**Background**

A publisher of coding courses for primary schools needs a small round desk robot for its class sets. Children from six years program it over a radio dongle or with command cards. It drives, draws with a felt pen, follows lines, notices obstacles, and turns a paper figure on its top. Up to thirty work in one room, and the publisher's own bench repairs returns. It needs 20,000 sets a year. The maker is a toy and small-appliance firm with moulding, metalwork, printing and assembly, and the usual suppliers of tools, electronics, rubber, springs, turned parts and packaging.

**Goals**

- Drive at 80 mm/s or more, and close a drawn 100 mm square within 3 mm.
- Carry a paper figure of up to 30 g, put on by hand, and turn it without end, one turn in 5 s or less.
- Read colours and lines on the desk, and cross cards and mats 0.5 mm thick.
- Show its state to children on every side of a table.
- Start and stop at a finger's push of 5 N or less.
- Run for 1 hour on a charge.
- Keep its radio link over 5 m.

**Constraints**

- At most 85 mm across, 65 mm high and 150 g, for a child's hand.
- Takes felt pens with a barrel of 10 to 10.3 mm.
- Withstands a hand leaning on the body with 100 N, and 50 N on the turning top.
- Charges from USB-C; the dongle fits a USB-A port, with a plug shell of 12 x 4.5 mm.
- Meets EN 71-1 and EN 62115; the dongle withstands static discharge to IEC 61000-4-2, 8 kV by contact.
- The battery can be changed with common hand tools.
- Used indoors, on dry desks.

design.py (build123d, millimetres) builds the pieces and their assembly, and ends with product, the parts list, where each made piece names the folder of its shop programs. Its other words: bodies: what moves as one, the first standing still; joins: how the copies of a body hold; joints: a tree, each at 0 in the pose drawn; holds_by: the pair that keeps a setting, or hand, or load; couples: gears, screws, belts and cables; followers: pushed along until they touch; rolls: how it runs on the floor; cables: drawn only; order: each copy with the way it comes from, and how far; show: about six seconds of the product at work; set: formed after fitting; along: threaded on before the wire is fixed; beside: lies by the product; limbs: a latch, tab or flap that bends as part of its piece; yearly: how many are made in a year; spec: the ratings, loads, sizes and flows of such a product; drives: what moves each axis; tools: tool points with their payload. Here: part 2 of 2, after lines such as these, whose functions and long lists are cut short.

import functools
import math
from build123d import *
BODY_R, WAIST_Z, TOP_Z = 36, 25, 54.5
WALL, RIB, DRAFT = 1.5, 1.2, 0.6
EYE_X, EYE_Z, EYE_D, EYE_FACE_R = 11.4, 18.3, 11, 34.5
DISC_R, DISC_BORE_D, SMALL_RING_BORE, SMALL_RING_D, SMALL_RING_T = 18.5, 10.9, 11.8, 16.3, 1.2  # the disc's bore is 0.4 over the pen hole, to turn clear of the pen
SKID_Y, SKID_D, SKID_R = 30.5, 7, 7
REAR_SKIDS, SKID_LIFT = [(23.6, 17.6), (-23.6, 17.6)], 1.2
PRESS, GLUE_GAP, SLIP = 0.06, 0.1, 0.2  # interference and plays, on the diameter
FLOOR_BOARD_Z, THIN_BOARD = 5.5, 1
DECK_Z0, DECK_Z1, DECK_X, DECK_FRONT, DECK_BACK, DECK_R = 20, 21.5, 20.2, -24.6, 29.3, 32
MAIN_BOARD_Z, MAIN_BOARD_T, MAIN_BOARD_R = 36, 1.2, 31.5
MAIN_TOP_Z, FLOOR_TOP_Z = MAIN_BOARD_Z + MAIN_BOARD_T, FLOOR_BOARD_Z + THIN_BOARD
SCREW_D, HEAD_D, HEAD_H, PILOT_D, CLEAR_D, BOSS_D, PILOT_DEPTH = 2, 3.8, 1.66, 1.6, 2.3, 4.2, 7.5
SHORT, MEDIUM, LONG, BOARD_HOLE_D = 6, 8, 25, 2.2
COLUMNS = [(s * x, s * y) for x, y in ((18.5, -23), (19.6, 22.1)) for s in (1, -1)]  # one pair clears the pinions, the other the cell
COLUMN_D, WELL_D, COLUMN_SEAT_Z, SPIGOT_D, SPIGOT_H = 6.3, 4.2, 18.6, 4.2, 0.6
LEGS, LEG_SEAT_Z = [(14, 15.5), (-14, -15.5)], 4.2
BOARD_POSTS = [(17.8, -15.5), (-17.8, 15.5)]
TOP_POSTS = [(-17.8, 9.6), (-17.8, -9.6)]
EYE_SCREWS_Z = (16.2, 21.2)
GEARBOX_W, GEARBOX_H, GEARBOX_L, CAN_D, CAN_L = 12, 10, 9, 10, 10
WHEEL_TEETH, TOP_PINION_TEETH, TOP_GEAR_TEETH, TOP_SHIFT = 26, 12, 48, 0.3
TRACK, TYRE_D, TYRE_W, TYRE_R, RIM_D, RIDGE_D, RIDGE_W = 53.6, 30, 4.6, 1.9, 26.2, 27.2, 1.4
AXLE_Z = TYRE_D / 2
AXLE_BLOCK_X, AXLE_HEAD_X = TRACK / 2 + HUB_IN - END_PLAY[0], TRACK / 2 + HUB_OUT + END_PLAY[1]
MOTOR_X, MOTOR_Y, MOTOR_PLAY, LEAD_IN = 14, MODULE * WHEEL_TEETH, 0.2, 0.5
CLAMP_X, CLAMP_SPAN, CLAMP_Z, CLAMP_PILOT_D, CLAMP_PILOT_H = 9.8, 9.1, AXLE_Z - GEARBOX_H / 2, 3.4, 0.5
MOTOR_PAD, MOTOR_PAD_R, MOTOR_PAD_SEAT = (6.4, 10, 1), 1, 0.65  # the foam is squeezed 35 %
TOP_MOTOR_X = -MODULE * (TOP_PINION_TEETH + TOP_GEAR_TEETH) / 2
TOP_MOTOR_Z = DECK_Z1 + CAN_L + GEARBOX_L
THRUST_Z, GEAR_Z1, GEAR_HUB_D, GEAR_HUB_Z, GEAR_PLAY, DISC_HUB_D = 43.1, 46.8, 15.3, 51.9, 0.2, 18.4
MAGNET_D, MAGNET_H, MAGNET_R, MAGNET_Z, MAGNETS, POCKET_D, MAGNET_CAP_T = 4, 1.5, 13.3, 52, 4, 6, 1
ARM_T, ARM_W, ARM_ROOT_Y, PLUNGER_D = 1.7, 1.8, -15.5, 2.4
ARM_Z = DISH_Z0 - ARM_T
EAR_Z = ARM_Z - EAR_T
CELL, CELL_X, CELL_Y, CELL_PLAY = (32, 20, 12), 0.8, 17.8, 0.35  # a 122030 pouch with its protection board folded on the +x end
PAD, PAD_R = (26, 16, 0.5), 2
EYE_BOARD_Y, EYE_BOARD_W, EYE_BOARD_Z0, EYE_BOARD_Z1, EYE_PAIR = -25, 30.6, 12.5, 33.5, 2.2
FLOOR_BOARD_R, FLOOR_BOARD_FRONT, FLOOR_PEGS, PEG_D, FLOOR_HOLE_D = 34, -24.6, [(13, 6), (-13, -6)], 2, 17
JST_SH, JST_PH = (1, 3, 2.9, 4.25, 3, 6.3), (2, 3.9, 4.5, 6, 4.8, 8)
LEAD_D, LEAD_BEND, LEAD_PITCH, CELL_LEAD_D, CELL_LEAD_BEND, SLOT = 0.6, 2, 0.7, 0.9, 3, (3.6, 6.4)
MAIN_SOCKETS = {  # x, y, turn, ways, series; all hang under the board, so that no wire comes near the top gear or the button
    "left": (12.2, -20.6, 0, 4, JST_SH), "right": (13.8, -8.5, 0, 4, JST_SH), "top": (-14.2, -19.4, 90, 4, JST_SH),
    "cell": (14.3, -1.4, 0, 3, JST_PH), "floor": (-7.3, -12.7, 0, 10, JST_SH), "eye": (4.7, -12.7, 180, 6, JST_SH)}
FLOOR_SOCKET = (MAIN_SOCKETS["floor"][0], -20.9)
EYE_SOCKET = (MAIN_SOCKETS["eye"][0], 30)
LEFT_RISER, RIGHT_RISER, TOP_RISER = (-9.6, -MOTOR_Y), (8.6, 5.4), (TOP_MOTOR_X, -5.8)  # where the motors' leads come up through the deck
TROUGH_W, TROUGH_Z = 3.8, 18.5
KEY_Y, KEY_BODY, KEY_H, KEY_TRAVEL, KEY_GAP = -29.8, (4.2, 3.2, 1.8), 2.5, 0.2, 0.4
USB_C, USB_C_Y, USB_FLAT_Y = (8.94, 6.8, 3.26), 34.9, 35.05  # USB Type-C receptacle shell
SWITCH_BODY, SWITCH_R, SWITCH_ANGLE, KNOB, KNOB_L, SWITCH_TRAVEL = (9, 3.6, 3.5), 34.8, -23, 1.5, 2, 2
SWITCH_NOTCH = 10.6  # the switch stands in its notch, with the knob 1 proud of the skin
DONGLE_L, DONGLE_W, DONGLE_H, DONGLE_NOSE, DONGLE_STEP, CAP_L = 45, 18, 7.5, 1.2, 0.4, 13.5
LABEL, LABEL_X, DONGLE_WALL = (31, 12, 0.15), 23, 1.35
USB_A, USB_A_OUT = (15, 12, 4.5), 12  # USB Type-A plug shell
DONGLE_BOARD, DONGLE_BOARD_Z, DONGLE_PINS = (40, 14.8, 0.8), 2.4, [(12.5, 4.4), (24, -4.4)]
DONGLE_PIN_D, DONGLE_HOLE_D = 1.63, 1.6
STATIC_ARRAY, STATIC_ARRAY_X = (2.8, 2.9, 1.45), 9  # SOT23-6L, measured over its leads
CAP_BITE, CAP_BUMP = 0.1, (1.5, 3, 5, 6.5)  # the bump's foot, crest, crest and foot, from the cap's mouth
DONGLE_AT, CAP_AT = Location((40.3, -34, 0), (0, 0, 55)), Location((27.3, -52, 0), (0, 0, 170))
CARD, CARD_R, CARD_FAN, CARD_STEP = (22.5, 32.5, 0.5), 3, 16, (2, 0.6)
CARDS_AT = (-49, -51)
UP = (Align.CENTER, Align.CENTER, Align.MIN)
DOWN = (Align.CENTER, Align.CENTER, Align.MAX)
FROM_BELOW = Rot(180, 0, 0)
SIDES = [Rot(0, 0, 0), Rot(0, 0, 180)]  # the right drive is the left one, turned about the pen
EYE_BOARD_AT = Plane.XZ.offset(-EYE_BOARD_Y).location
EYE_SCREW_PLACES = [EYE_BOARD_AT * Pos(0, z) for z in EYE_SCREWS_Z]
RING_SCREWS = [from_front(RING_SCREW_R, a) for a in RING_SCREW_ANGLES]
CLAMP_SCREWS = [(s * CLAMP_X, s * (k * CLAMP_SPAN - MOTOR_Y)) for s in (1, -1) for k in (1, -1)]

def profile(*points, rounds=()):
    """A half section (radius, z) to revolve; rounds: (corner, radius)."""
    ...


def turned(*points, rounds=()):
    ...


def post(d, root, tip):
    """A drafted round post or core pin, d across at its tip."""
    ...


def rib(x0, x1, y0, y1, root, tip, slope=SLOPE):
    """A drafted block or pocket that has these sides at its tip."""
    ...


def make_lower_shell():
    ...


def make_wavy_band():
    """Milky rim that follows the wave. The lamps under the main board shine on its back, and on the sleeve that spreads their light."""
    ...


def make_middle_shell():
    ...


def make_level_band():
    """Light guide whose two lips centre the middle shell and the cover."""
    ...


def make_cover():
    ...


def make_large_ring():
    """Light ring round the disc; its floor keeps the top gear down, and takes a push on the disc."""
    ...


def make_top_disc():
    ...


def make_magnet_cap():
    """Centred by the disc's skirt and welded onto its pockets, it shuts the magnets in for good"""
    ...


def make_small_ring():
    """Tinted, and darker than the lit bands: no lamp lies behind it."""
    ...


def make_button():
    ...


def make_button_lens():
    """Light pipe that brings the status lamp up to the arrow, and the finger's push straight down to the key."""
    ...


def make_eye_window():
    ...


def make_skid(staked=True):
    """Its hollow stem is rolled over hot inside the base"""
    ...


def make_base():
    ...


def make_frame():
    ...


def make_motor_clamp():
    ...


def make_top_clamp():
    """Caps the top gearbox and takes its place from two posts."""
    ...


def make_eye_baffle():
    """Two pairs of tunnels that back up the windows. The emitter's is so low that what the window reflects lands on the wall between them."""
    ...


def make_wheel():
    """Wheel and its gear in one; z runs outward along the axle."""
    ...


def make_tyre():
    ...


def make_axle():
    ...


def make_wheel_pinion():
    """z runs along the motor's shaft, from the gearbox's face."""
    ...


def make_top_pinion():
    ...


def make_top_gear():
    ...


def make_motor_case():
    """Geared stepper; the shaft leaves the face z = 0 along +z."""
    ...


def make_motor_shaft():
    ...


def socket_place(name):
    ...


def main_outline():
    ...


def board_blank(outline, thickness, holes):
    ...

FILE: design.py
def make_main_board():
    return board_blank(main_outline(), MAIN_BOARD_T, [(COLUMNS + BOARD_POSTS, BOARD_HOLE_D)])


@functools.cache
def floor_outline():
    with BuildSketch() as board:
        with Locations((0, FLOOR_BOARD_FRONT)):
            Rectangle(29, 60, align=(Align.CENTER, Align.MIN))
        Rectangle(34.4, 37.6)
        with Locations((-7.6, 26.9)):
            Rectangle(10, 10, align=(Align.MAX, Align.MIN), mode=Mode.SUBTRACT)
        Circle(FLOOR_BOARD_R, mode=Mode.INTERSECT)
        with Locations(Rot(0, 0, SWITCH_ANGLE) * Pos(0, SWITCH_R)):  # a tongue carries the switch out into the hem
            Rectangle(SWITCH_NOTCH, 11, align=(Align.CENTER, Align.MAX))
        fillet(board.vertices(), 0.5)
        Circle(FLOOR_HOLE_D / 2, mode=Mode.SUBTRACT)
    return board.sketch


def make_floor_board():
    return board_blank(floor_outline(), THIN_BOARD, [(LEGS + FLOOR_PEGS, BOARD_HOLE_D)])


@functools.cache
def eye_outline():
    """Seen from the front, with y up from the desk."""
    with BuildSketch() as board, Locations((0, (EYE_BOARD_Z0 + EYE_BOARD_Z1) / 2)):
        RectangleRounded(EYE_BOARD_W, EYE_BOARD_Z1 - EYE_BOARD_Z0, 1)
    return board.sketch


def make_eye_board():
    return board_blank(eye_outline(), THIN_BOARD, [([(0, z) for z in EYE_SCREWS_Z], BOARD_HOLE_D)])


def plug_nose(ways, series, more=0.0):
    """The plug's section; the step in one corner is its key."""
    pitch, ends, thick, high, *_ = series
    length = pitch * (ways - 1) + ends - 1.2
    with BuildSketch(Plane.XY.offset(high)) as nose:
        Rectangle(length + more, thick - 1 + more)
        with Locations((length / 2, (thick - 1) / 2)):
            Rectangle(1.2, 1, mode=Mode.SUBTRACT)
    return nose.sketch


@functools.cache
def make_socket(ways, series=JST_SH):
    pitch, ends, thick, high, deep, _ = series
    with BuildPart() as socket:
        Box(pitch * (ways - 1) + ends, thick, high, align=UP)
        extrude(plug_nose(ways, series), amount=-deep, mode=Mode.SUBTRACT)
    return socket.part


@functools.cache
def make_plug(ways, series=JST_SH):
    pitch, ends, thick, high, deep, mated = series
    with BuildPart() as plug:
        extrude(plug_nose(ways, series, 0.04), amount=-deep)
        with Locations((0, 0, high)):
            Box(pitch * (ways - 1) + ends - 1, thick - 0.1, mated - high, align=UP)
    return plug.part


def make_key_body():
    with BuildPart() as body:
        Box(*KEY_BODY, align=UP)
        with Locations((0, 0, KEY_BODY[2])):
            Cylinder(1.12, 0.6 + KEY_TRAVEL, align=DOWN, mode=Mode.SUBTRACT)
    return body.part


def make_key_stem():
    with BuildPart() as stem, Locations((0, 0, KEY_H)):
        Cylinder(1.1, KEY_H - KEY_BODY[2] + 0.6, align=DOWN)
    return stem.part


def make_switch_body():
    """Right-angle slide switch; the knob leaves the face y = 0 along +y."""
    with BuildPart() as body:
        Box(*SWITCH_BODY, align=(Align.CENTER, Align.MAX, Align.MIN))
        with Locations((0, 0, SWITCH_BODY[2] / 2)):
            Box(KNOB + SWITCH_TRAVEL, 2, KNOB + 0.06, align=(Align.CENTER, Align.MAX, Align.CENTER), mode=Mode.SUBTRACT)
    return body.part


def make_switch_knob():
    with BuildPart() as knob, Locations((SWITCH_TRAVEL / 2, KNOB_L, SWITCH_BODY[2] / 2)):
        Box(KNOB, KNOB_L + 1.97, KNOB, align=(Align.CENTER, Align.MAX, Align.CENTER))
    return knob.part


def make_charging_socket():
    """USB Type-C receptacle with its mouth at y = 0."""
    w, length, h = USB_C
    with BuildPart() as socket:
        with BuildSketch(Plane.XZ), Locations((0, h / 2)):
            RectangleRounded(w, h, 1.3)
        extrude(amount=length)
        with BuildSketch(Plane.XZ), Locations((0, h / 2)):
            RectangleRounded(8.34, 2.56, 1.1)
        extrude(amount=6.2, mode=Mode.SUBTRACT)
        with Locations((0, -6.2, h / 2)):
            Box(6.69, 4.45, 0.7, align=(Align.CENTER, Align.MIN, Align.CENTER))
    return socket.part


def make_cell():
    with BuildPart() as cell:
        Box(*CELL, align=UP)
        fillet(cell.edges(), 1.5)
    return cell.part


def die_cut_blank(size, radius):
    with BuildPart() as blank:
        with BuildSketch():
            RectangleRounded(*size[:2], radius)
        extrude(amount=size[2])
    return blank.part


def make_cell_pad():
    return die_cut_blank(PAD, PAD_R)


def make_motor_pad():
    return die_cut_blank(MOTOR_PAD, MOTOR_PAD_R)


def make_magnet():
    with BuildPart() as magnet:
        Cylinder(MAGNET_D / 2, MAGNET_H, align=UP)
        chamfer(magnet.edges().filter_by(GeomType.CIRCLE), 0.15)
    return magnet.part


@functools.cache
def make_screw(length):
    r, head = SCREW_D / 2, HEAD_D / 2
    with BuildPart() as screw:
        revolve(profile((0, -length), (0.2, -length), (r, 1.6 - length), (r, 0), (head, 0), (head, 0.96), (1.3, HEAD_H), (0, HEAD_H)), Axis.Z)
        with Locations((0, 0, HEAD_H)), PolarLocations(0, 2, angular_range=180):
            Box(2, 0.5, 0.9, align=DOWN, mode=Mode.SUBTRACT)
    return screw.part


# ======== Dongle and cards ========
def dongle_half(top):
    """A tray that opens toward the seam; x runs from the plug's root to the far end."""
    seam, way = DONGLE_H / 2, 1 if top else -1
    outer = seam + way * seam
    with BuildPart() as half:
        with BuildSketch(Plane.XY.offset(seam)), Locations((DONGLE_NOSE, 0)):
            RectangleRounded(DONGLE_L - DONGLE_NOSE, DONGLE_W, 1.2, align=(Align.MIN, Align.CENTER))
        extrude(amount=way * seam, taper=DRAFT)
        fillet(half.faces().sort_by(Axis.Z)[-1 if top else 0].edges(), 0.6)
        with BuildSketch(Plane.XY.offset(seam)):
            RectangleRounded(4, DONGLE_W - 2 * DONGLE_STEP - 0.8, 0.8, align=(Align.MIN, Align.CENTER))
        extrude(amount=way * (seam - DONGLE_STEP), taper=DRAFT)
        add(rib(DONGLE_NOSE + RIB, DONGLE_L - RIB, RIB - DONGLE_W / 2, DONGLE_W / 2 - RIB, seam, outer - way * DONGLE_WALL), mode=Mode.SUBTRACT)
        with Locations((0, 0, seam)):
            Box(2 * (DONGLE_NOSE + RIB) + 1, USB_A[1] + 0.1, USB_A[2] + 0.1, mode=Mode.SUBTRACT)
    return half.part


@functools.cache
def make_dongle_bottom():
    with BuildPart() as half:
        add(dongle_half(False))
        # Pins through the board into the top half, and a rib under its far end
        with Locations(*DONGLE_PINS):
            add(post(3.2, DONGLE_WALL, DONGLE_BOARD_Z))
            add(turned((0, DONGLE_BOARD_Z), (DONGLE_PIN_D / 2, DONGLE_BOARD_Z), (DONGLE_PIN_D / 2, 5.1), (0.5, 5.4), (0, 5.4)))
        add(rib(39, 40.1, -5, 5, DONGLE_WALL, DONGLE_BOARD_Z))
    return half.part


@functools.cache
def make_dongle_top():
    board_top = DONGLE_BOARD_Z + DONGLE_BOARD[2]
    with BuildPart() as half:
        add(dongle_half(True))
        with BuildSketch(Plane.XY.offset(DONGLE_H)), Locations((LABEL_X, 0)):
            RectangleRounded(*LABEL[:2], 1.5)
        extrude(amount=-LABEL[2], mode=Mode.SUBTRACT)
        # Bosses that take the pins and hold the board down
        with Locations(*DONGLE_PINS):
            add(post(4, DONGLE_H - DONGLE_WALL, board_top))
            add(turned((0, board_top), (1.15, board_top), ((DONGLE_PIN_D + SLIP) / 2, board_top + 0.3), ((DONGLE_PIN_D + SLIP) / 2, 6), (0, 6)), mode=Mode.SUBTRACT)
    return half.part


@functools.cache
def make_dongle_cap():
    """The mouth is at z = 0. Four ribs guide the plug; two ramped bumps grip it near the mouth, where the broad walls give."""
    guide, crest = USB_A[2] / 2 + 0.03, USB_A[2] / 2 - CAP_BITE
    with BuildPart() as cap:
        with BuildSketch():
            RectangleRounded(DONGLE_W, DONGLE_H, 0.9)
        extrude(amount=CAP_L, taper=DRAFT)
        fillet(cap.faces().sort_by(Axis.Z)[-1].edges(), 0.5)
        add(rib(RIB + 0.15 - DONGLE_W / 2, DONGLE_W / 2 - RIB - 0.15, RIB + 0.15 - DONGLE_H / 2, DONGLE_H / 2 - RIB - 0.15, 0, CAP_L - RIB), mode=Mode.SUBTRACT)
        with Locations(*SIDES):
            add(rib(USB_A[1] / 2 + SLIP, DONGLE_W / 2 - 0.7, -0.55, 0.55, CAP_L - RIB, 1))
        with BuildPart(mode=Mode.PRIVATE) as grip:
            with BuildSketch(Plane.YZ):
                wall = DONGLE_H / 2 - 0.7
                Polygon((wall, CAP_BUMP[0]), (wall, CAP_L - RIB), (guide, CAP_L - RIB), (guide + 0.06, CAP_BUMP[3]), (crest, CAP_BUMP[2]), (crest, CAP_BUMP[1]),
                        (wall - 0.5, CAP_BUMP[0]), align=None)
            extrude(amount=0.55, both=True)
        with Locations(*SIDES):
            add(grip.part)
    return cap.part


@functools.cache
def dongle_outline():
    with BuildSketch() as board, Locations((USB_A[0] - USB_A_OUT, 0)):
        RectangleRounded(*DONGLE_BOARD[:2], 0.8, align=(Align.MIN, Align.CENTER))
    return board.sketch


def make_dongle_board():
    return board_blank(dongle_outline(), DONGLE_BOARD[2], [(DONGLE_PINS, DONGLE_HOLE_D)])


def make_static_array():
    with BuildPart() as array:
        Box(*STATIC_ARRAY, align=UP)
    return array.part


def make_usb_plug():
    length, w, h = USB_A
    root, board_top = length - USB_A_OUT, DONGLE_BOARD_Z + DONGLE_BOARD[2]
    with BuildPart() as plug:
        with BuildSketch(Plane.YZ.offset(-USB_A_OUT)), Locations((0, DONGLE_H / 2)):
            RectangleRounded(w, h, 0.5)
        extrude(amount=length)
        with Locations((-USB_A_OUT, 0, DONGLE_H / 2 + h / 2 - 0.3)):
            Box(9, w - 0.7, 1.95, align=(Align.MIN, Align.CENTER, Align.MAX), mode=Mode.SUBTRACT)
        with Locations((6.2 - USB_A_OUT, 0, DONGLE_H / 2 + h / 2)), GridLocations(0, 6, 1, 2):
            Box(2, 2.5, 0.4, align=DOWN, mode=Mode.SUBTRACT)
        with Locations((-USB_A_OUT, 0, DONGLE_H / 2 + h / 2)):
            Box(USB_A_OUT, 0.15, 0.1, align=(Align.MIN, Align.CENTER, Align.MAX), mode=Mode.SUBTRACT)  # seam of the folded shell
        with Locations((root, 0, board_top)):
            Box(3.8, w, 2.4, align=(Align.MIN, Align.CENTER, Align.MIN))  # the tail that lies on the board
    return plug.part


@functools.cache
def make_card():
    return die_cut_blank(CARD, CARD_R)


# ======== Places ========
def along_x(x, y):
    return Plane((x, y, AXLE_Z), x_dir=(0, 1, 0), z_dir=(1, 0, 0)).location


def card_place(k):
    corner = Pos(CARDS_AT[0] + k * CARD_STEP[0], CARDS_AT[1] + k * CARD_STEP[1], CARD_R)
    return corner * Plane.XZ.location * Rot(0, 0, k * CARD_FAN) * Pos(CARD[0] / 2 - CARD_R, CARD[1] / 2 - CARD_R)


MOTORS = [side * along_x(MOTOR_X, -MOTOR_Y) for side in SIDES] + [Location((TOP_MOTOR_X, 0, TOP_MOTOR_Z), (0, 0, 90))]
SHAFTS = MOTORS[:2] + [MOTORS[2] * Rot(0, 0, 180 / TOP_PINION_TEETH)]
WHEELS = [side * along_x(TRACK / 2, 0) * Rot(0, 0, 180 / WHEEL_TEETH) for side in SIDES]
SWITCH_AT = Rot(0, 0, SWITCH_ANGLE) * Pos(0, SWITCH_R, FLOOR_TOP_Z)
SOCKETS = {4: [socket_place(n) for n in ("left", "right", "top")], 3: [socket_place("cell")],
           10: [socket_place("floor"), Location((*FLOOR_SOCKET, FLOOR_TOP_Z), (0, 0, 180))], 6: [socket_place("eye"), EYE_BOARD_AT * Pos(*EYE_SOCKET) * FROM_BELOW]}
SHORT_SCREWS = ([Pos(*p, CLAMP_Z - WALL) * FROM_BELOW for p in CLAMP_SCREWS] + [Pos(*p, MAIN_TOP_Z) for p in BOARD_POSTS]
                + [Pos(*p, TOP_MOTOR_Z + WALL) for p in TOP_POSTS])
MEDIUM_SCREWS = ([Pos(*p, LEG_SEAT_Z) * FROM_BELOW for p in LEGS] + [place * Pos(0, 0, THIN_BOARD + RIB) for place in EYE_SCREW_PLACES]
                 + [Pos(*p, EAR_Z) * FROM_BELOW for p in RING_SCREWS])

if __name__ == "__main__":
    assembly = Compound(children=[
        Location() * make_base(),  # Base-1
        Location() * make_lower_shell(),  # Lower shell-1
        Location() * make_wavy_band(),  # Wavy band-1
        Location() * make_middle_shell(),  # Middle shell-1
        Location() * make_level_band(),  # Level band-1
        Location() * make_cover(),  # Cover-1
        Location() * make_large_ring(),  # Large ring-1
        Location() * make_top_disc(),  # Top disc-1
        Pos(0, 0, TOP_Z - SMALL_RING_T) * make_small_ring(),  # Small ring-1
        Location() * make_button(),  # Button-1
        Location() * make_button_lens(),  # Button lens-1
        *[Pos(0, 0, EYE_Z) * Rot(0, turn, 0) * Pos(0, 0, -EYE_Z) * make_eye_window() for turn in (0, 180)],  # Eye window
        Pos(0, -SKID_Y, SKID_LIFT) * make_skid(),  # Skid-1
        Pos(*REAR_SKIDS[0]) * make_skid(),  # Skid-2
        Pos(*REAR_SKIDS[1]) * make_skid(),  # Skid-3
        Location() * make_frame(),  # Frame-1
        *[place * make_motor_case() for place in MOTORS],  # Gearmotor
        *[place * make_motor_shaft() for place in SHAFTS],  # Motor shaft
        *[side * Pos(CLAMP_X, -MOTOR_Y, CLAMP_Z) * make_motor_clamp() for side in SIDES],  # Motor clamp
        *[side * Pos(CLAMP_X, -MOTOR_Y, CLAMP_Z - MOTOR_PAD_SEAT) * make_motor_pad() for side in SIDES],  # Motor pad
        Pos(TOP_MOTOR_X, 0, TOP_MOTOR_Z) * make_top_clamp(),  # Top clamp-1
        *[place * make_wheel_pinion() for place in SHAFTS[:2]],  # Wheel pinion
        SHAFTS[2] * make_top_pinion(),  # Top pinion-1
        Location() * make_top_gear(),  # Top gear-1
        *[place * make_wheel() for place in WHEELS],  # Wheel
        *[place * make_tyre() for place in WHEELS],  # Tyre
        *[side * along_x(AXLE_HEAD_X, 0) * make_axle() for side in SIDES],  # Axle
        *[Pos(0, 0, MAGNET_Z) * place * make_magnet() for place in PolarLocations(MAGNET_R, MAGNETS, 45).locations],  # Magnet
        Pos(0, 0, MAGNET_Z - MAGNET_CAP_T) * make_magnet_cap(),  # Magnet cap-1
        Pos(0, 0, MAIN_BOARD_Z) * make_main_board(),  # Main board-1
        Pos(0, 0, FLOOR_BOARD_Z) * make_floor_board(),  # Floor board-1
        EYE_BOARD_AT * make_eye_board(),  # Eye board-1
        Location() * make_eye_baffle(),  # Eye baffle-1
        Pos(CELL_X, CELL_Y, DECK_Z1) * make_cell_pad(),  # Cell pad-1
        Pos(CELL_X, CELL_Y, DECK_Z1 + PAD[2]) * make_cell(),  # Cell-1
        Pos(0, KEY_Y, MAIN_TOP_Z) * make_key_body(),  # Key switch-1
        Pos(0, KEY_Y, MAIN_TOP_Z) * make_key_stem(),  # Key stem-1
        SWITCH_AT * make_switch_body(),  # Power switch-1
        SWITCH_AT * make_switch_knob(),  # Switch knob-1
        Pos(0, USB_C_Y, FLOOR_TOP_Z) * make_charging_socket(),  # Charging socket-1
        *[place * make_socket(4) for place in SOCKETS[4]],  # Motor header
        *[place * make_plug(4) for place in SOCKETS[4]],  # Motor plug
        *[place * make_socket(3, JST_PH) for place in SOCKETS[3]],  # Cell header
        *[place * make_plug(3, JST_PH) for place in SOCKETS[3]],  # Cell plug
        *[place * make_socket(10) for place in SOCKETS[10]],  # Floor header
        *[place * make_plug(10) for place in SOCKETS[10]],  # Floor plug
        *[place * make_socket(6) for place in SOCKETS[6]],  # Eye header
        *[place * make_plug(6) for place in SOCKETS[6]],  # Eye plug
        *[place * make_screw(SHORT) for place in SHORT_SCREWS],  # Short screw
        *[place * make_screw(MEDIUM) for place in MEDIUM_SCREWS],  # Medium screw
        *[Pos(*p, COLUMN_SEAT_Z) * FROM_BELOW * make_screw(LONG) for p in COLUMNS],  # Long screw
        DONGLE_AT * make_dongle_bottom(),  # Dongle bottom-1
        DONGLE_AT * make_dongle_top(),  # Dongle top-1
        DONGLE_AT * Pos(0, 0, DONGLE_BOARD_Z) * make_dongle_board(),  # Dongle board-1
        DONGLE_AT * make_usb_plug(),  # USB plug-1
        DONGLE_AT * Pos(STATIC_ARRAY_X, 0, DONGLE_BOARD_Z + DONGLE_BOARD[2]) * make_static_array(),  # Static array-1
        CAP_AT * Rot(0, DRAFT, 0) * Pos(0, 0, DONGLE_H / 2) * Plane.YZ.location * make_dongle_cap(),  # Dongle cap-1
        card_place(0) * make_card(),  # Blue card-1
        card_place(1) * make_card(),  # Pink card-1
        card_place(2) * make_card(),  # Red card-1
        card_place(3) * make_card(),  # Yellow card-1
        card_place(4) * make_card(),  # Black card-1
    ])


def wire(colour, points, d, bend):
    """A wire on the chassis, with each corner of its way bent round."""
    ways = [(b - a).normalized() for a, b in zip(points, points[1:])]
    through = [(points[0], ways[0])]
    for corner, a, b in zip(points[1:], ways, ways[1:]):
        back = bend * math.tan(math.radians(a.get_angle(b)) / 2)
        through += [(p, w) for p, w in ((corner - a * back, a), (corner + b * back, b)) if (p - through[-1][0]).length > 0.3]
    through.append((points[-1], ways[-1]))
    plain = lambda v: [round(c, 2) for c in v]
    return {"d": d, "finish": f"{colour} plastic", "through": [["chassis", plain(p), plain(w)] for p, w in through]}


def lead(colours, name, corners, spread, d=LEAD_D, bend=LEAD_BEND):
    """Wires side by side along the corners, then up into their plug. spread: from wire to wire at each corner; the last one holds for the rest."""
    place, (pitch, *_, mated) = socket_place(name), MAIN_SOCKETS[name][4]
    plug = (place * Pos(0, 0, mated)).position
    corners = [*corners, (plug.X, plug.Y, corners[-1][2]), plug]
    spread = [*spread, *[spread[-1]] * (len(corners) - len(spread) - 1), place.x_axis.direction * pitch]
    return [wire(colour, [Vector(c) + Vector(way) * (k - (len(colours) - 1) / 2) for c, way in zip(corners, spread)], d, bend) for k, colour in enumerate(colours)]


def fold(rise, fall, high, low):
    """Slack, laid up at one place and down at another."""
    return (*rise, high), (*fall, high), (*fall, low)


def moulded(folder, material, finish):
    return {"folder": folder, "material": material, "finish": finish}


def put(*copies, way=None, travel=None):
    return {"put": list(copies), **({"from": list(way), "travel": travel} if way else {})}


def copies(name, *numbers):
    return [f"{name}-{n}" for n in numbers]


WHITE, BLACK, VIOLET, NATURAL = "#f4f4f4 plastic", "#161616 plastic", "#6a3cf0 plastic", "#e9e4d2 plastic"
# A catalogue size of geared stepper; its winding and torque are assumed
GEARMOTOR = "geared stepper motor GM12-10BY, 2-phase, 18 deg, 75:1 gearbox, 10 ohm, 0.19 A a phase"
KEY, SLIDE = "tactile switch PTS810 4.2 x 3.2 x 2.5, 2.6 N", "slide switch JS102011SAQN SPDT right angle, 6 V 0.3 A"
TOP, BELOW, FRONT, BACK = (0, 0, 1), (0, 0, -1), (0, -1, 0), (0, 1, 0)
MOTOR_TAIL = MOTOR_X - GEARBOX_L - CAN_L
KEY_SWING = math.degrees((KEY_TRAVEL + KEY_GAP) / (ARM_ROOT_Y - KEY_Y))
WAYS = {"Motor": 4, "Cell": 3, "Floor": 10, "Eye": 6}
SH_WAYS = {name: n for name, n in WAYS.items() if name != "Cell"}
ROW_X, ROW_Y, ON_DECK, PLUG_Z = (LEAD_PITCH, 0, 0), (0, LEAD_PITCH, 0), DECK_Z1 + LEAD_PITCH, JST_SH[5]
LANE = {name: x for name, (x, *_) in MAIN_SOCKETS.items()}
COILS = ("blue", "black", "red", "yellow")
DRIVES = (("left", 1, 1), ("right", 2, -1))
xyz = lambda v: [round(c, 3) for c in v]

product = {
    "name": "Small round coding robot",
    "yearly": 20000,
    "pieces": {
        "Base": moulded("base", "ABS", BLACK),
        "Lower shell": moulded("lower_shell", "ABS", WHITE),
        "Wavy band": moulded("wavy_band", "PC", VIOLET),
        "Middle shell": moulded("middle_shell", "ABS", WHITE),
        "Level band": moulded("level_band", "PC", VIOLET),
        "Cover": moulded("cover", "ABS", WHITE),
        "Large ring": moulded("large_ring", "PC", VIOLET),
        "Top disc": moulded("top_disc", "ABS", WHITE),
        "Magnet cap": moulded("magnet_cap", "ABS", WHITE),
        "Small ring": moulded("small_ring", "PC", "#7a28a8 plastic"),
        "Button": moulded("button", "ABS", WHITE),
        "Button lens": moulded("button_lens", "PC", VIOLET),
        "Eye window": moulded("eye_window", "PC", "#303030 plastic"),
        "Skid": {**moulded("skid", "acetal (POM)", WHITE), "set": True},
        "Frame": moulded("frame", "ABS", WHITE),
        "Motor clamp": moulded("motor_clamp", "ABS", WHITE),
        "Top clamp": moulded("top_clamp", "ABS", WHITE),
        "Eye baffle": moulded("eye_baffle", "ABS", BLACK),
        "Wheel": moulded("wheel", "acetal (POM)", WHITE),
        "Tyre": moulded("tyre", "silicone", "black rubber"),
        "Wheel pinion": moulded("wheel_pinion", "PA6", NATURAL),
        "Top pinion": moulded("top_pinion", "PA6", NATURAL),
        "Top gear": moulded("top_gear", "acetal (POM)", WHITE),
        "Axle": {"folder": "axle", "material": "cold-heading steel C10C", "finish": "nickel"},
        "Cell pad": {"folder": "cell_pad", "material": "foam", "finish": "dark grey foam"},
        "Motor pad": {"folder": "motor_pad", "material": "foam", "finish": "dark grey foam"},
        **{name: {"folder": name.lower().replace(" ", "_"), "material": "FR4", "finish": "green plastic"} for name in ("Main board", "Floor board", "Eye board", "Dongle board")},
        "Dongle bottom": moulded("dongle_bottom", "ABS", WHITE),
        "Dongle top": moulded("dongle_top", "ABS", WHITE),
        "Dongle cap": moulded("dongle_cap", "ABS", WHITE),
        **{f"{name} card": {"folder": "card", "material": "card", "finish": f"{colour} paint"}
           for name, colour in (("Blue", "#a8c2e2"), ("Pink", "#e8b9c6"), ("Red", "#cc586e"), ("Yellow", "#e6dc96"), ("Black", "#101010"))},
        "Gearmotor": {"bought": GEARMOTOR, "material": "steel", "finish": "steel", "grams": 9},
        "Motor shaft": {"bought": GEARMOTOR, "material": "steel", "finish": "steel", "grams": 0.8},
        "Cell": {"bought": "lithium polymer pouch cell 122030, 3.7 V 700 mAh, with protection circuit and thermistor", "finish": "aluminium", "grams": 14},
        "Magnet": {"bought": f"MAGNET {MAGNET_D}x{MAGNET_H}"},
        "Key switch": {"bought": KEY, "finish": "steel", "grams": 0.06},
        "Key stem": {"bought": KEY, "finish": BLACK, "grams": 0.01},
        "Power switch": {"bought": SLIDE, "finish": "steel", "grams": 0.3},
        "Switch knob": {"bought": SLIDE, "finish": BLACK, "grams": 0.02},
        "Charging socket": {"bought": "USB Type-C receptacle USB4125, 6 pins, 5 V", "material": "stainless steel", "finish": "steel", "grams": 0.6},
        "USB plug": {"bought": "USB Type-A plug for boards, 4 pins, 5 V", "material": "steel", "finish": "nickel", "grams": 1.8},
        "Static array": {"bought": "static clamp array for USB, USBLC6-2SC6, 5 V", "finish": BLACK, "grams": 0.02},
        **{f"{name} header": {"bought": f"JST SH header BM{n:02}B-SRSS-TB, 1 A", "finish": NATURAL, "grams": round(0.03 * (n + 1), 2)} for name, n in SH_WAYS.items()},
        **{f"{name} plug": {"bought": f"JST SH plug SHR-{n:02}V-S, crimped on its lead, 1 A", "finish": WHITE, "grams": round(0.02 * (n + 1), 2)} for name, n in SH_WAYS.items()},
        "Cell header": {"bought": "JST PH header B3B-PH-K-S, 2 A", "finish": NATURAL, "grams": 0.2},
        "Cell plug": {"bought": "JST PH plug PHR-3, crimped on its lead, 2 A", "finish": WHITE, "grams": 0.15},
        "Short screw": {"bought": f"TAPPING {SCREW_D}x{SHORT}"},
        "Medium screw": {"bought": f"TAPPING {SCREW_D}x{MEDIUM}"},
        "Long screw": {"bought": f"TAPPING {SCREW_D}x{LONG}"},
    },
    "bodies": {
        "chassis": ["Base-1"],
        **{f"{side} wheel": [f"Wheel-{n}", f"Tyre-{n}"] for side, n, _ in DRIVES},
        **{f"{side} pinion": [f"Motor shaft-{n}", f"Wheel pinion-{n}"] for side, n, _ in DRIVES},
        "top": ["Top gear-1", "Top disc-1", "Small ring-1", "Magnet cap-1", *copies("Magnet", 1, 2, 3, 4)],
        "top pinion": ["Motor shaft-3", "Top pinion-1"],
        "key stem": ["Key stem-1"],
        "switch knob": ["Switch knob-1"],
    },
    "joins": [
        *[[skid, "Base-1", "stake"] for skid in copies("Skid", 1, 2, 3)],
        *[join for n in (1, 2) for join in (
            [f"Eye window-{n}", "Lower shell-1", "glue"], [f"Axle-{n}", "Frame-1", "press"],
            [f"Motor pad-{n}", f"Motor clamp-{n}", "glue"],
            [f"Tyre-{n}", f"Wheel-{n}", "press"])],  # the tyre is stretched over the rim's ridge
        # The shaft's flat drives each pinion, and the wheel or the large ring keeps it on
        *[[pinion, f"Motor shaft-{n}", "press"] for n, pinion in enumerate(("Wheel pinion-1", "Wheel pinion-2", "Top pinion-1"), 1)],
        ["Top disc-1", "Top gear-1", "snap"], ["Small ring-1", "Top disc-1", "glue"], ["Button lens-1", "Button-1", "glue"],
        *[[magnet, "Top disc-1", "glue"] for magnet in copies("Magnet", 1, 2, 3, 4)],
        ["Cell pad-1", "Frame-1", "glue"], ["Cell-1", "Cell pad-1", "glue"],  # the pad is double-sided tape, and peels off
        *[[part, "Main board-1", "solder"] for part in (*copies("Motor header", 1, 2, 3), "Cell header-1", "Floor header-1", "Eye header-1", "Key switch-1")],
        *[[part, "Floor board-1", "solder"] for part in ("Floor header-2", "Power switch-1", "Charging socket-1")],
        ["Eye header-2", "Eye board-1", "solder"], ["USB plug-1", "Dongle board-1", "solder"], ["Static array-1", "Dongle board-1", "solder"],
        # Each plug holds by the bought pair's own friction latch, and pulls out by hand
        *[[f"{name} plug-{k + 1}", f"{name} header-{k + 1}", "press"] for name, n in WAYS.items() for k in range(len(SOCKETS[n]))],
        ["Dongle board-1", "Dongle bottom-1", "press"],  # the pins only place the board; the closed halves trap it
        # Ultrasonic welds; the ridges that melt away are left out
        ["Dongle top-1", "Dongle bottom-1", "weld"], ["Magnet cap-1", "Top disc-1", "weld"],
    ],

    "joints": [
        *[{"name": f"{side} wheel", "type": "hinge", "on": "chassis", "moves": f"{side} wheel", "at": [s * TRACK / 2, 0, AXLE_Z], "axis": [1, 0, 0]} for side, _, s in DRIVES],
        *[{"name": f"{side} motor", "type": "hinge", "on": "chassis", "moves": f"{side} pinion", "at": [s * MOTOR_X, -s * MOTOR_Y, AXLE_Z], "axis": [1, 0, 0]} for side, _, s in DRIVES],
        {"name": "top", "type": "hinge", "on": "chassis", "moves": "top", "at": [0, 0, GEAR_Z1], "axis": [0, 0, 1]},
        {"name": "top motor", "type": "hinge", "on": "chassis", "moves": "top pinion", "at": [TOP_MOTOR_X, 0, TOP_MOTOR_Z], "axis": [0, 0, 1]},
        {"name": "key", "type": "slide", "on": "chassis", "moves": "key stem", "at": [0, KEY_Y, MAIN_TOP_Z + KEY_H], "axis": [0, 0, 1], "range": [-KEY_TRAVEL, 0]},
        {"name": "power", "type": "slide", "on": "chassis", "moves": "switch knob", "at": xyz((SWITCH_AT * Pos(0, 0, SWITCH_BODY[2] / 2)).position),
         "axis": xyz(SWITCH_AT.x_axis.direction), "range": [-SWITCH_TRAVEL, 0], "holds_by": ["Switch knob-1", "Power switch-1"]},
    ],
    "limbs": [{"name": "button", "of": "Button-1", "box": [[-BODY_R, -BODY_R, MAIN_TOP_Z], [BODY_R, ARM_ROOT_Y, TOP_Z]],
               "at": [0, ARM_ROOT_Y, ARM_Z + ARM_T / 2], "axis": [1, 0, 0], "range": [0, round(KEY_SWING, 2)], "with": ["Button lens-1"]}],
    "followers": [{"joint": "key", "between": ["Key stem-1", "Button lens-1"], "toward": 1}],
    "couples": [
        *[{"follows": f"{side} motor", "drive": f"{side} wheel", "ratio": -1, "between": [f"Wheel pinion-{n}", f"Wheel-{n}"]} for side, n, _ in DRIVES],
        {"follows": "top motor", "drive": "top", "ratio": -TOP_GEAR_TEETH / TOP_PINION_TEETH, "between": ["Top pinion-1", "Top gear-1"]},
    ],
    # The rotor's 0.4 mN m at 0.19 A is 0.28 at the drivers' 0.133 A; 75:1 at 60 %, and 90 % in the spur pair; 1,625 full steps a second.
    # The peak is the pull-out torque at a crawl.
    "drives": [
        *[{"joint": f"{side} wheel", "by": [f"Gearmotor-{n}", f"Motor shaft-{n}"], "rated": 0.011, "peak": 0.016, "speed": 390} for side, n, _ in DRIVES],
        {"joint": "top", "by": ["Gearmotor-3", "Motor shaft-3"], "rated": 0.044, "peak": 0.064, "speed": 97},
    ],
    "tools": [{"on": "Top disc-1", "at": [0, 0, TOP_Z], "payload_kg": 0.03}],
    "rolls": {"along": list(FRONT), "wheels": [[f"{side} wheel", f"Tyre-{n}"] for side, n, _ in DRIVES]},
    "beside": ["Dongle bottom-1", "Dongle top-1", "Dongle board-1", "USB plug-1", "Static array-1", "Dongle cap-1",
               "Blue card-1", "Pink card-1", "Red card-1", "Yellow card-1", "Black card-1"],
    # Rails. VBUS: 5 V 0.4 A, from the USB-C socket over the floor lead to the charger on the main board. It cuts VSW, so that the cell
    #   charges with no load on it, and feeds 4V5 through a diode: the lamps show "charging" and "full" whichever way the switch stands.
    #   VBAT: 3.7 V from the cell over the cell lead and its 2 A plug, behind a resettable 2 A fuse. VSW: VBAT behind the MOSFET that
    #   the power switch works over the floor lead; off, it cuts all three drives. At worst, on a cell of 3.3 V, motors 0.5 A,
    #   converter 0.55 A and buzzer 0.1 A make 1.15 A. Driving takes 0.47 A: 80 minutes on 90 % of the cell.
    #   4V5: 0.34 A at most from a step-up converter, for seven RGB lamps on the main board, eight under it, and the regulator.
    #   3V3: 0.1 A from the regulator, for the radio module and, over their leads, the floor and eye boards.
    # Left, right and top stepper: DRV8833C U2, U3 and U4, over their own four-wire leads. Their sense resistors hold each coil to
    #   0.133 A at any charge: 0.4 W a warm motor, which stays under 70 C, and the cell near 45 C, in a room of 25 C.
    # Line and colour sensors: three analogue inputs and I2C, over the floor lead. Eyes: two analogue inputs, over the eye lead.
    # The cell's thermistor goes over the cell lead to the charger and to an analogue input. There are no brakes or encoders.
    # The button's key switch is an input of the module, to stop the motors. The firmware is left out; it holds the average draw to 1.8 W
    # The leads are plugged in with the main board held 18 above its posts. Their slack folds into the well between deck, walls
    # and board, in sight through the open front, which the eye board then shuts.
    "cables": [
        *lead(COILS, "left", [(MOTOR_TAIL, -MOTOR_Y, AXLE_Z), (*LEFT_RISER, AXLE_Z), (*LEFT_RISER, ON_DECK), (LANE["left"], -MOTOR_Y, ON_DECK)],
              [ROW_Y, ROW_Y, ROW_Y, Vector(ROW_X) + ROW_Y, ROW_X]),
        *lead(COILS, "right", [(-MOTOR_TAIL, MOTOR_Y, AXLE_Z), (RIGHT_RISER[0], MOTOR_Y, AXLE_Z), (*RIGHT_RISER, AXLE_Z), *fold(RIGHT_RISER, (RIGHT_RISER[0], -2), 32, 23.5)],
              [ROW_Y, Vector(ROW_X) + ROW_Y, ROW_X]),
        *lead(COILS, "top", [(TOP_MOTOR_X, 0, DECK_Z1), (TOP_MOTOR_X, 0, TROUGH_Z + LEAD_D), (*TOP_RISER, TROUGH_Z + LEAD_D),
                             *fold((LANE["top"] + 0.2, TOP_RISER[1]), (LANE["top"] + 0.2, -10.3), 30.5, ON_DECK)], [ROW_Y, ROW_X]),
        *lead(("black", "white", "red"), "cell", fold((LANE["cell"], CELL_Y - CELL[1] / 2), (LANE["cell"], 4.7), 32, 23.4), [(1, 0, 0)], CELL_LEAD_D, CELL_LEAD_BEND),
        *lead(("red", "black", *["grey"] * 8), "floor", [(*FLOOR_SOCKET, FLOOR_TOP_Z + PLUG_Z), *fold(FLOOR_SOCKET, (LANE["floor"], -16.8), 33.5, 24.5)], [(1, 0, 0)]),
        *lead(("red", "black", *["grey"] * 4), "eye", fold((LANE["eye"], EYE_BOARD_Y + PLUG_Z), (LANE["eye"], -16.7), EYE_SOCKET[1], 23.2), [(-1, 0, 0)]),
    ],
    "order": [
        {"group": "floor board", "steps": [put("Floor board-1"), put("Floor header-2", "Power switch-1", "Switch knob-1", "Charging socket-1", way=TOP, travel=8),
                                           put("Floor plug-2", way=TOP, travel=8)]},
        {"group": "eye board", "steps": [put("Eye board-1"), put("Eye header-2", way=BACK, travel=8), put("Eye plug-2", way=BACK, travel=8)]},
        {"group": "main board", "steps": [put("Main board-1"), put("Key switch-1", "Key stem-1", way=TOP, travel=8),
                                          put(*copies("Motor header", 1, 2, 3), "Cell header-1", "Floor header-1", "Eye header-1", way=BELOW, travel=8),
                                          put(*copies("Motor plug", 1, 2, 3), "Cell plug-1", "Floor plug-1", "Eye plug-1", way=BELOW, travel=8)]},
        *[{"group": f"{side} wheel", "steps": [put(f"Wheel-{n}"), put(f"Tyre-{n}", way=(s, 0, 0), travel=8)]} for side, n, s in DRIVES],
        *[{"group": f"{side} motor", "steps": [put(f"Gearmotor-{n}", f"Motor shaft-{n}"), put(f"Wheel pinion-{n}", way=(s, 0, 0), travel=12)]} for side, n, s in DRIVES],
        *[{"group": f"{side} clamp", "steps": [put(f"Motor clamp-{n}"), put(f"Motor pad-{n}", way=TOP, travel=5)]} for side, n, _ in DRIVES],
        {"group": "drive", "steps": [
            put("Frame-1"), put("@left motor", way=BELOW, travel=20), put("@right motor", way=BELOW, travel=20),
            put("@left clamp", way=BELOW, travel=10), put("@right clamp", way=BELOW, travel=10),
            put(*copies("Short screw", 1, 2, 3, 4), way=BELOW, travel=12),
            *[step for side, n, s in DRIVES for step in (put(f"@{side} wheel", way=(s, 0, 0), travel=15), put(f"Axle-{n}", way=(s, 0, 0), travel=18))]]},
        {"group": "face", "steps": [put("Lower shell-1"), put(*copies("Eye window", 1, 2), way=BACK, travel=12)]},
        {"group": "button", "steps": [put("Button-1"), put("Button lens-1", way=BELOW, travel=16)]},
        {"group": "cover", "steps": [put("Cover-1"), put("@button", way=BELOW, travel=20), put("Large ring-1", way=BELOW, travel=20),
                                     put(*copies("Medium screw", 5, 6, 7), way=BELOW, travel=20)]},
        {"group": "disc", "steps": [put("Top disc-1"), put("Small ring-1", way=TOP, travel=5), put(*copies("Magnet", 1, 2, 3, 4), way=BELOW, travel=10),
                                    put("Magnet cap-1", way=BELOW, travel=10)]},
        put("Base-1"), put(*copies("Skid", 1, 2, 3), way=BELOW, travel=8), put("@floor board", way=TOP, travel=20),
        put("@drive", way=TOP, travel=30), put(*copies("Medium screw", 1, 2), way=BELOW, travel=15),
        put("Cell pad-1", way=TOP, travel=35), put("Cell-1", way=TOP, travel=35), put("Gearmotor-3", "Motor shaft-3", way=TOP, travel=35),
        put("@main board", way=TOP, travel=26), put(*copies("Short screw", 5, 6), way=TOP, travel=25),
        put("Top clamp-1", way=TOP, travel=15), put(*copies("Short screw", 7, 8), way=TOP, travel=20),
        put("@eye board", way=FRONT, travel=15), put("Eye baffle-1", way=FRONT, travel=10), put(*copies("Medium screw", 3, 4), way=FRONT, travel=15),
        put("Top pinion-1", way=TOP, travel=12), put("Top gear-1", way=TOP, travel=12),
        put("@face", way=TOP, travel=55), put("Wavy band-1", way=TOP, travel=45), put("Middle shell-1", way=TOP, travel=42),
        put("Level band-1", way=TOP, travel=20), put("@cover", way=TOP, travel=20), put(*copies("Long screw", 1, 2, 3, 4), way=BELOW, travel=45),
        put("@disc", way=TOP, travel=12),
        {"group": "dongle board", "steps": [put("Dongle board-1"), put("USB plug-1", "Static array-1", way=TOP, travel=8)]},
        put("Dongle bottom-1", way=TOP, travel=10), put("@dongle board", way=TOP, travel=10), put("Dongle top-1", way=TOP, travel=10),
        put("Dongle cap-1", way=TOP, travel=10),
        *[put(f"{name} card-1", way=FRONT, travel=10) for name in ("Black", "Yellow", "Red", "Pink", "Blue")],
    ],
    "show": [
        {"move": {"button": round(KEY_SWING, 2)}, "seconds": 0.3}, {"move": {"button": 0}, "light": True, "seconds": 0.3},
        {"move": {"roll": -100, "top": 120}, "seconds": 1.6}, {"move": {"top": 360}, "seconds": 2.5}, {"move": {"roll": 0, "top": 240}, "seconds": 1.6},
    ],
    "spec": {"grams": 130, "volts": 3.7, "watts": 1.8, "run_hours": 1,
             "loads": [{"on": "Cover-1", "newtons": 100, "way": list(BELOW)}, {"on": "Top disc-1", "newtons": 50, "way": list(BELOW)}]},
}
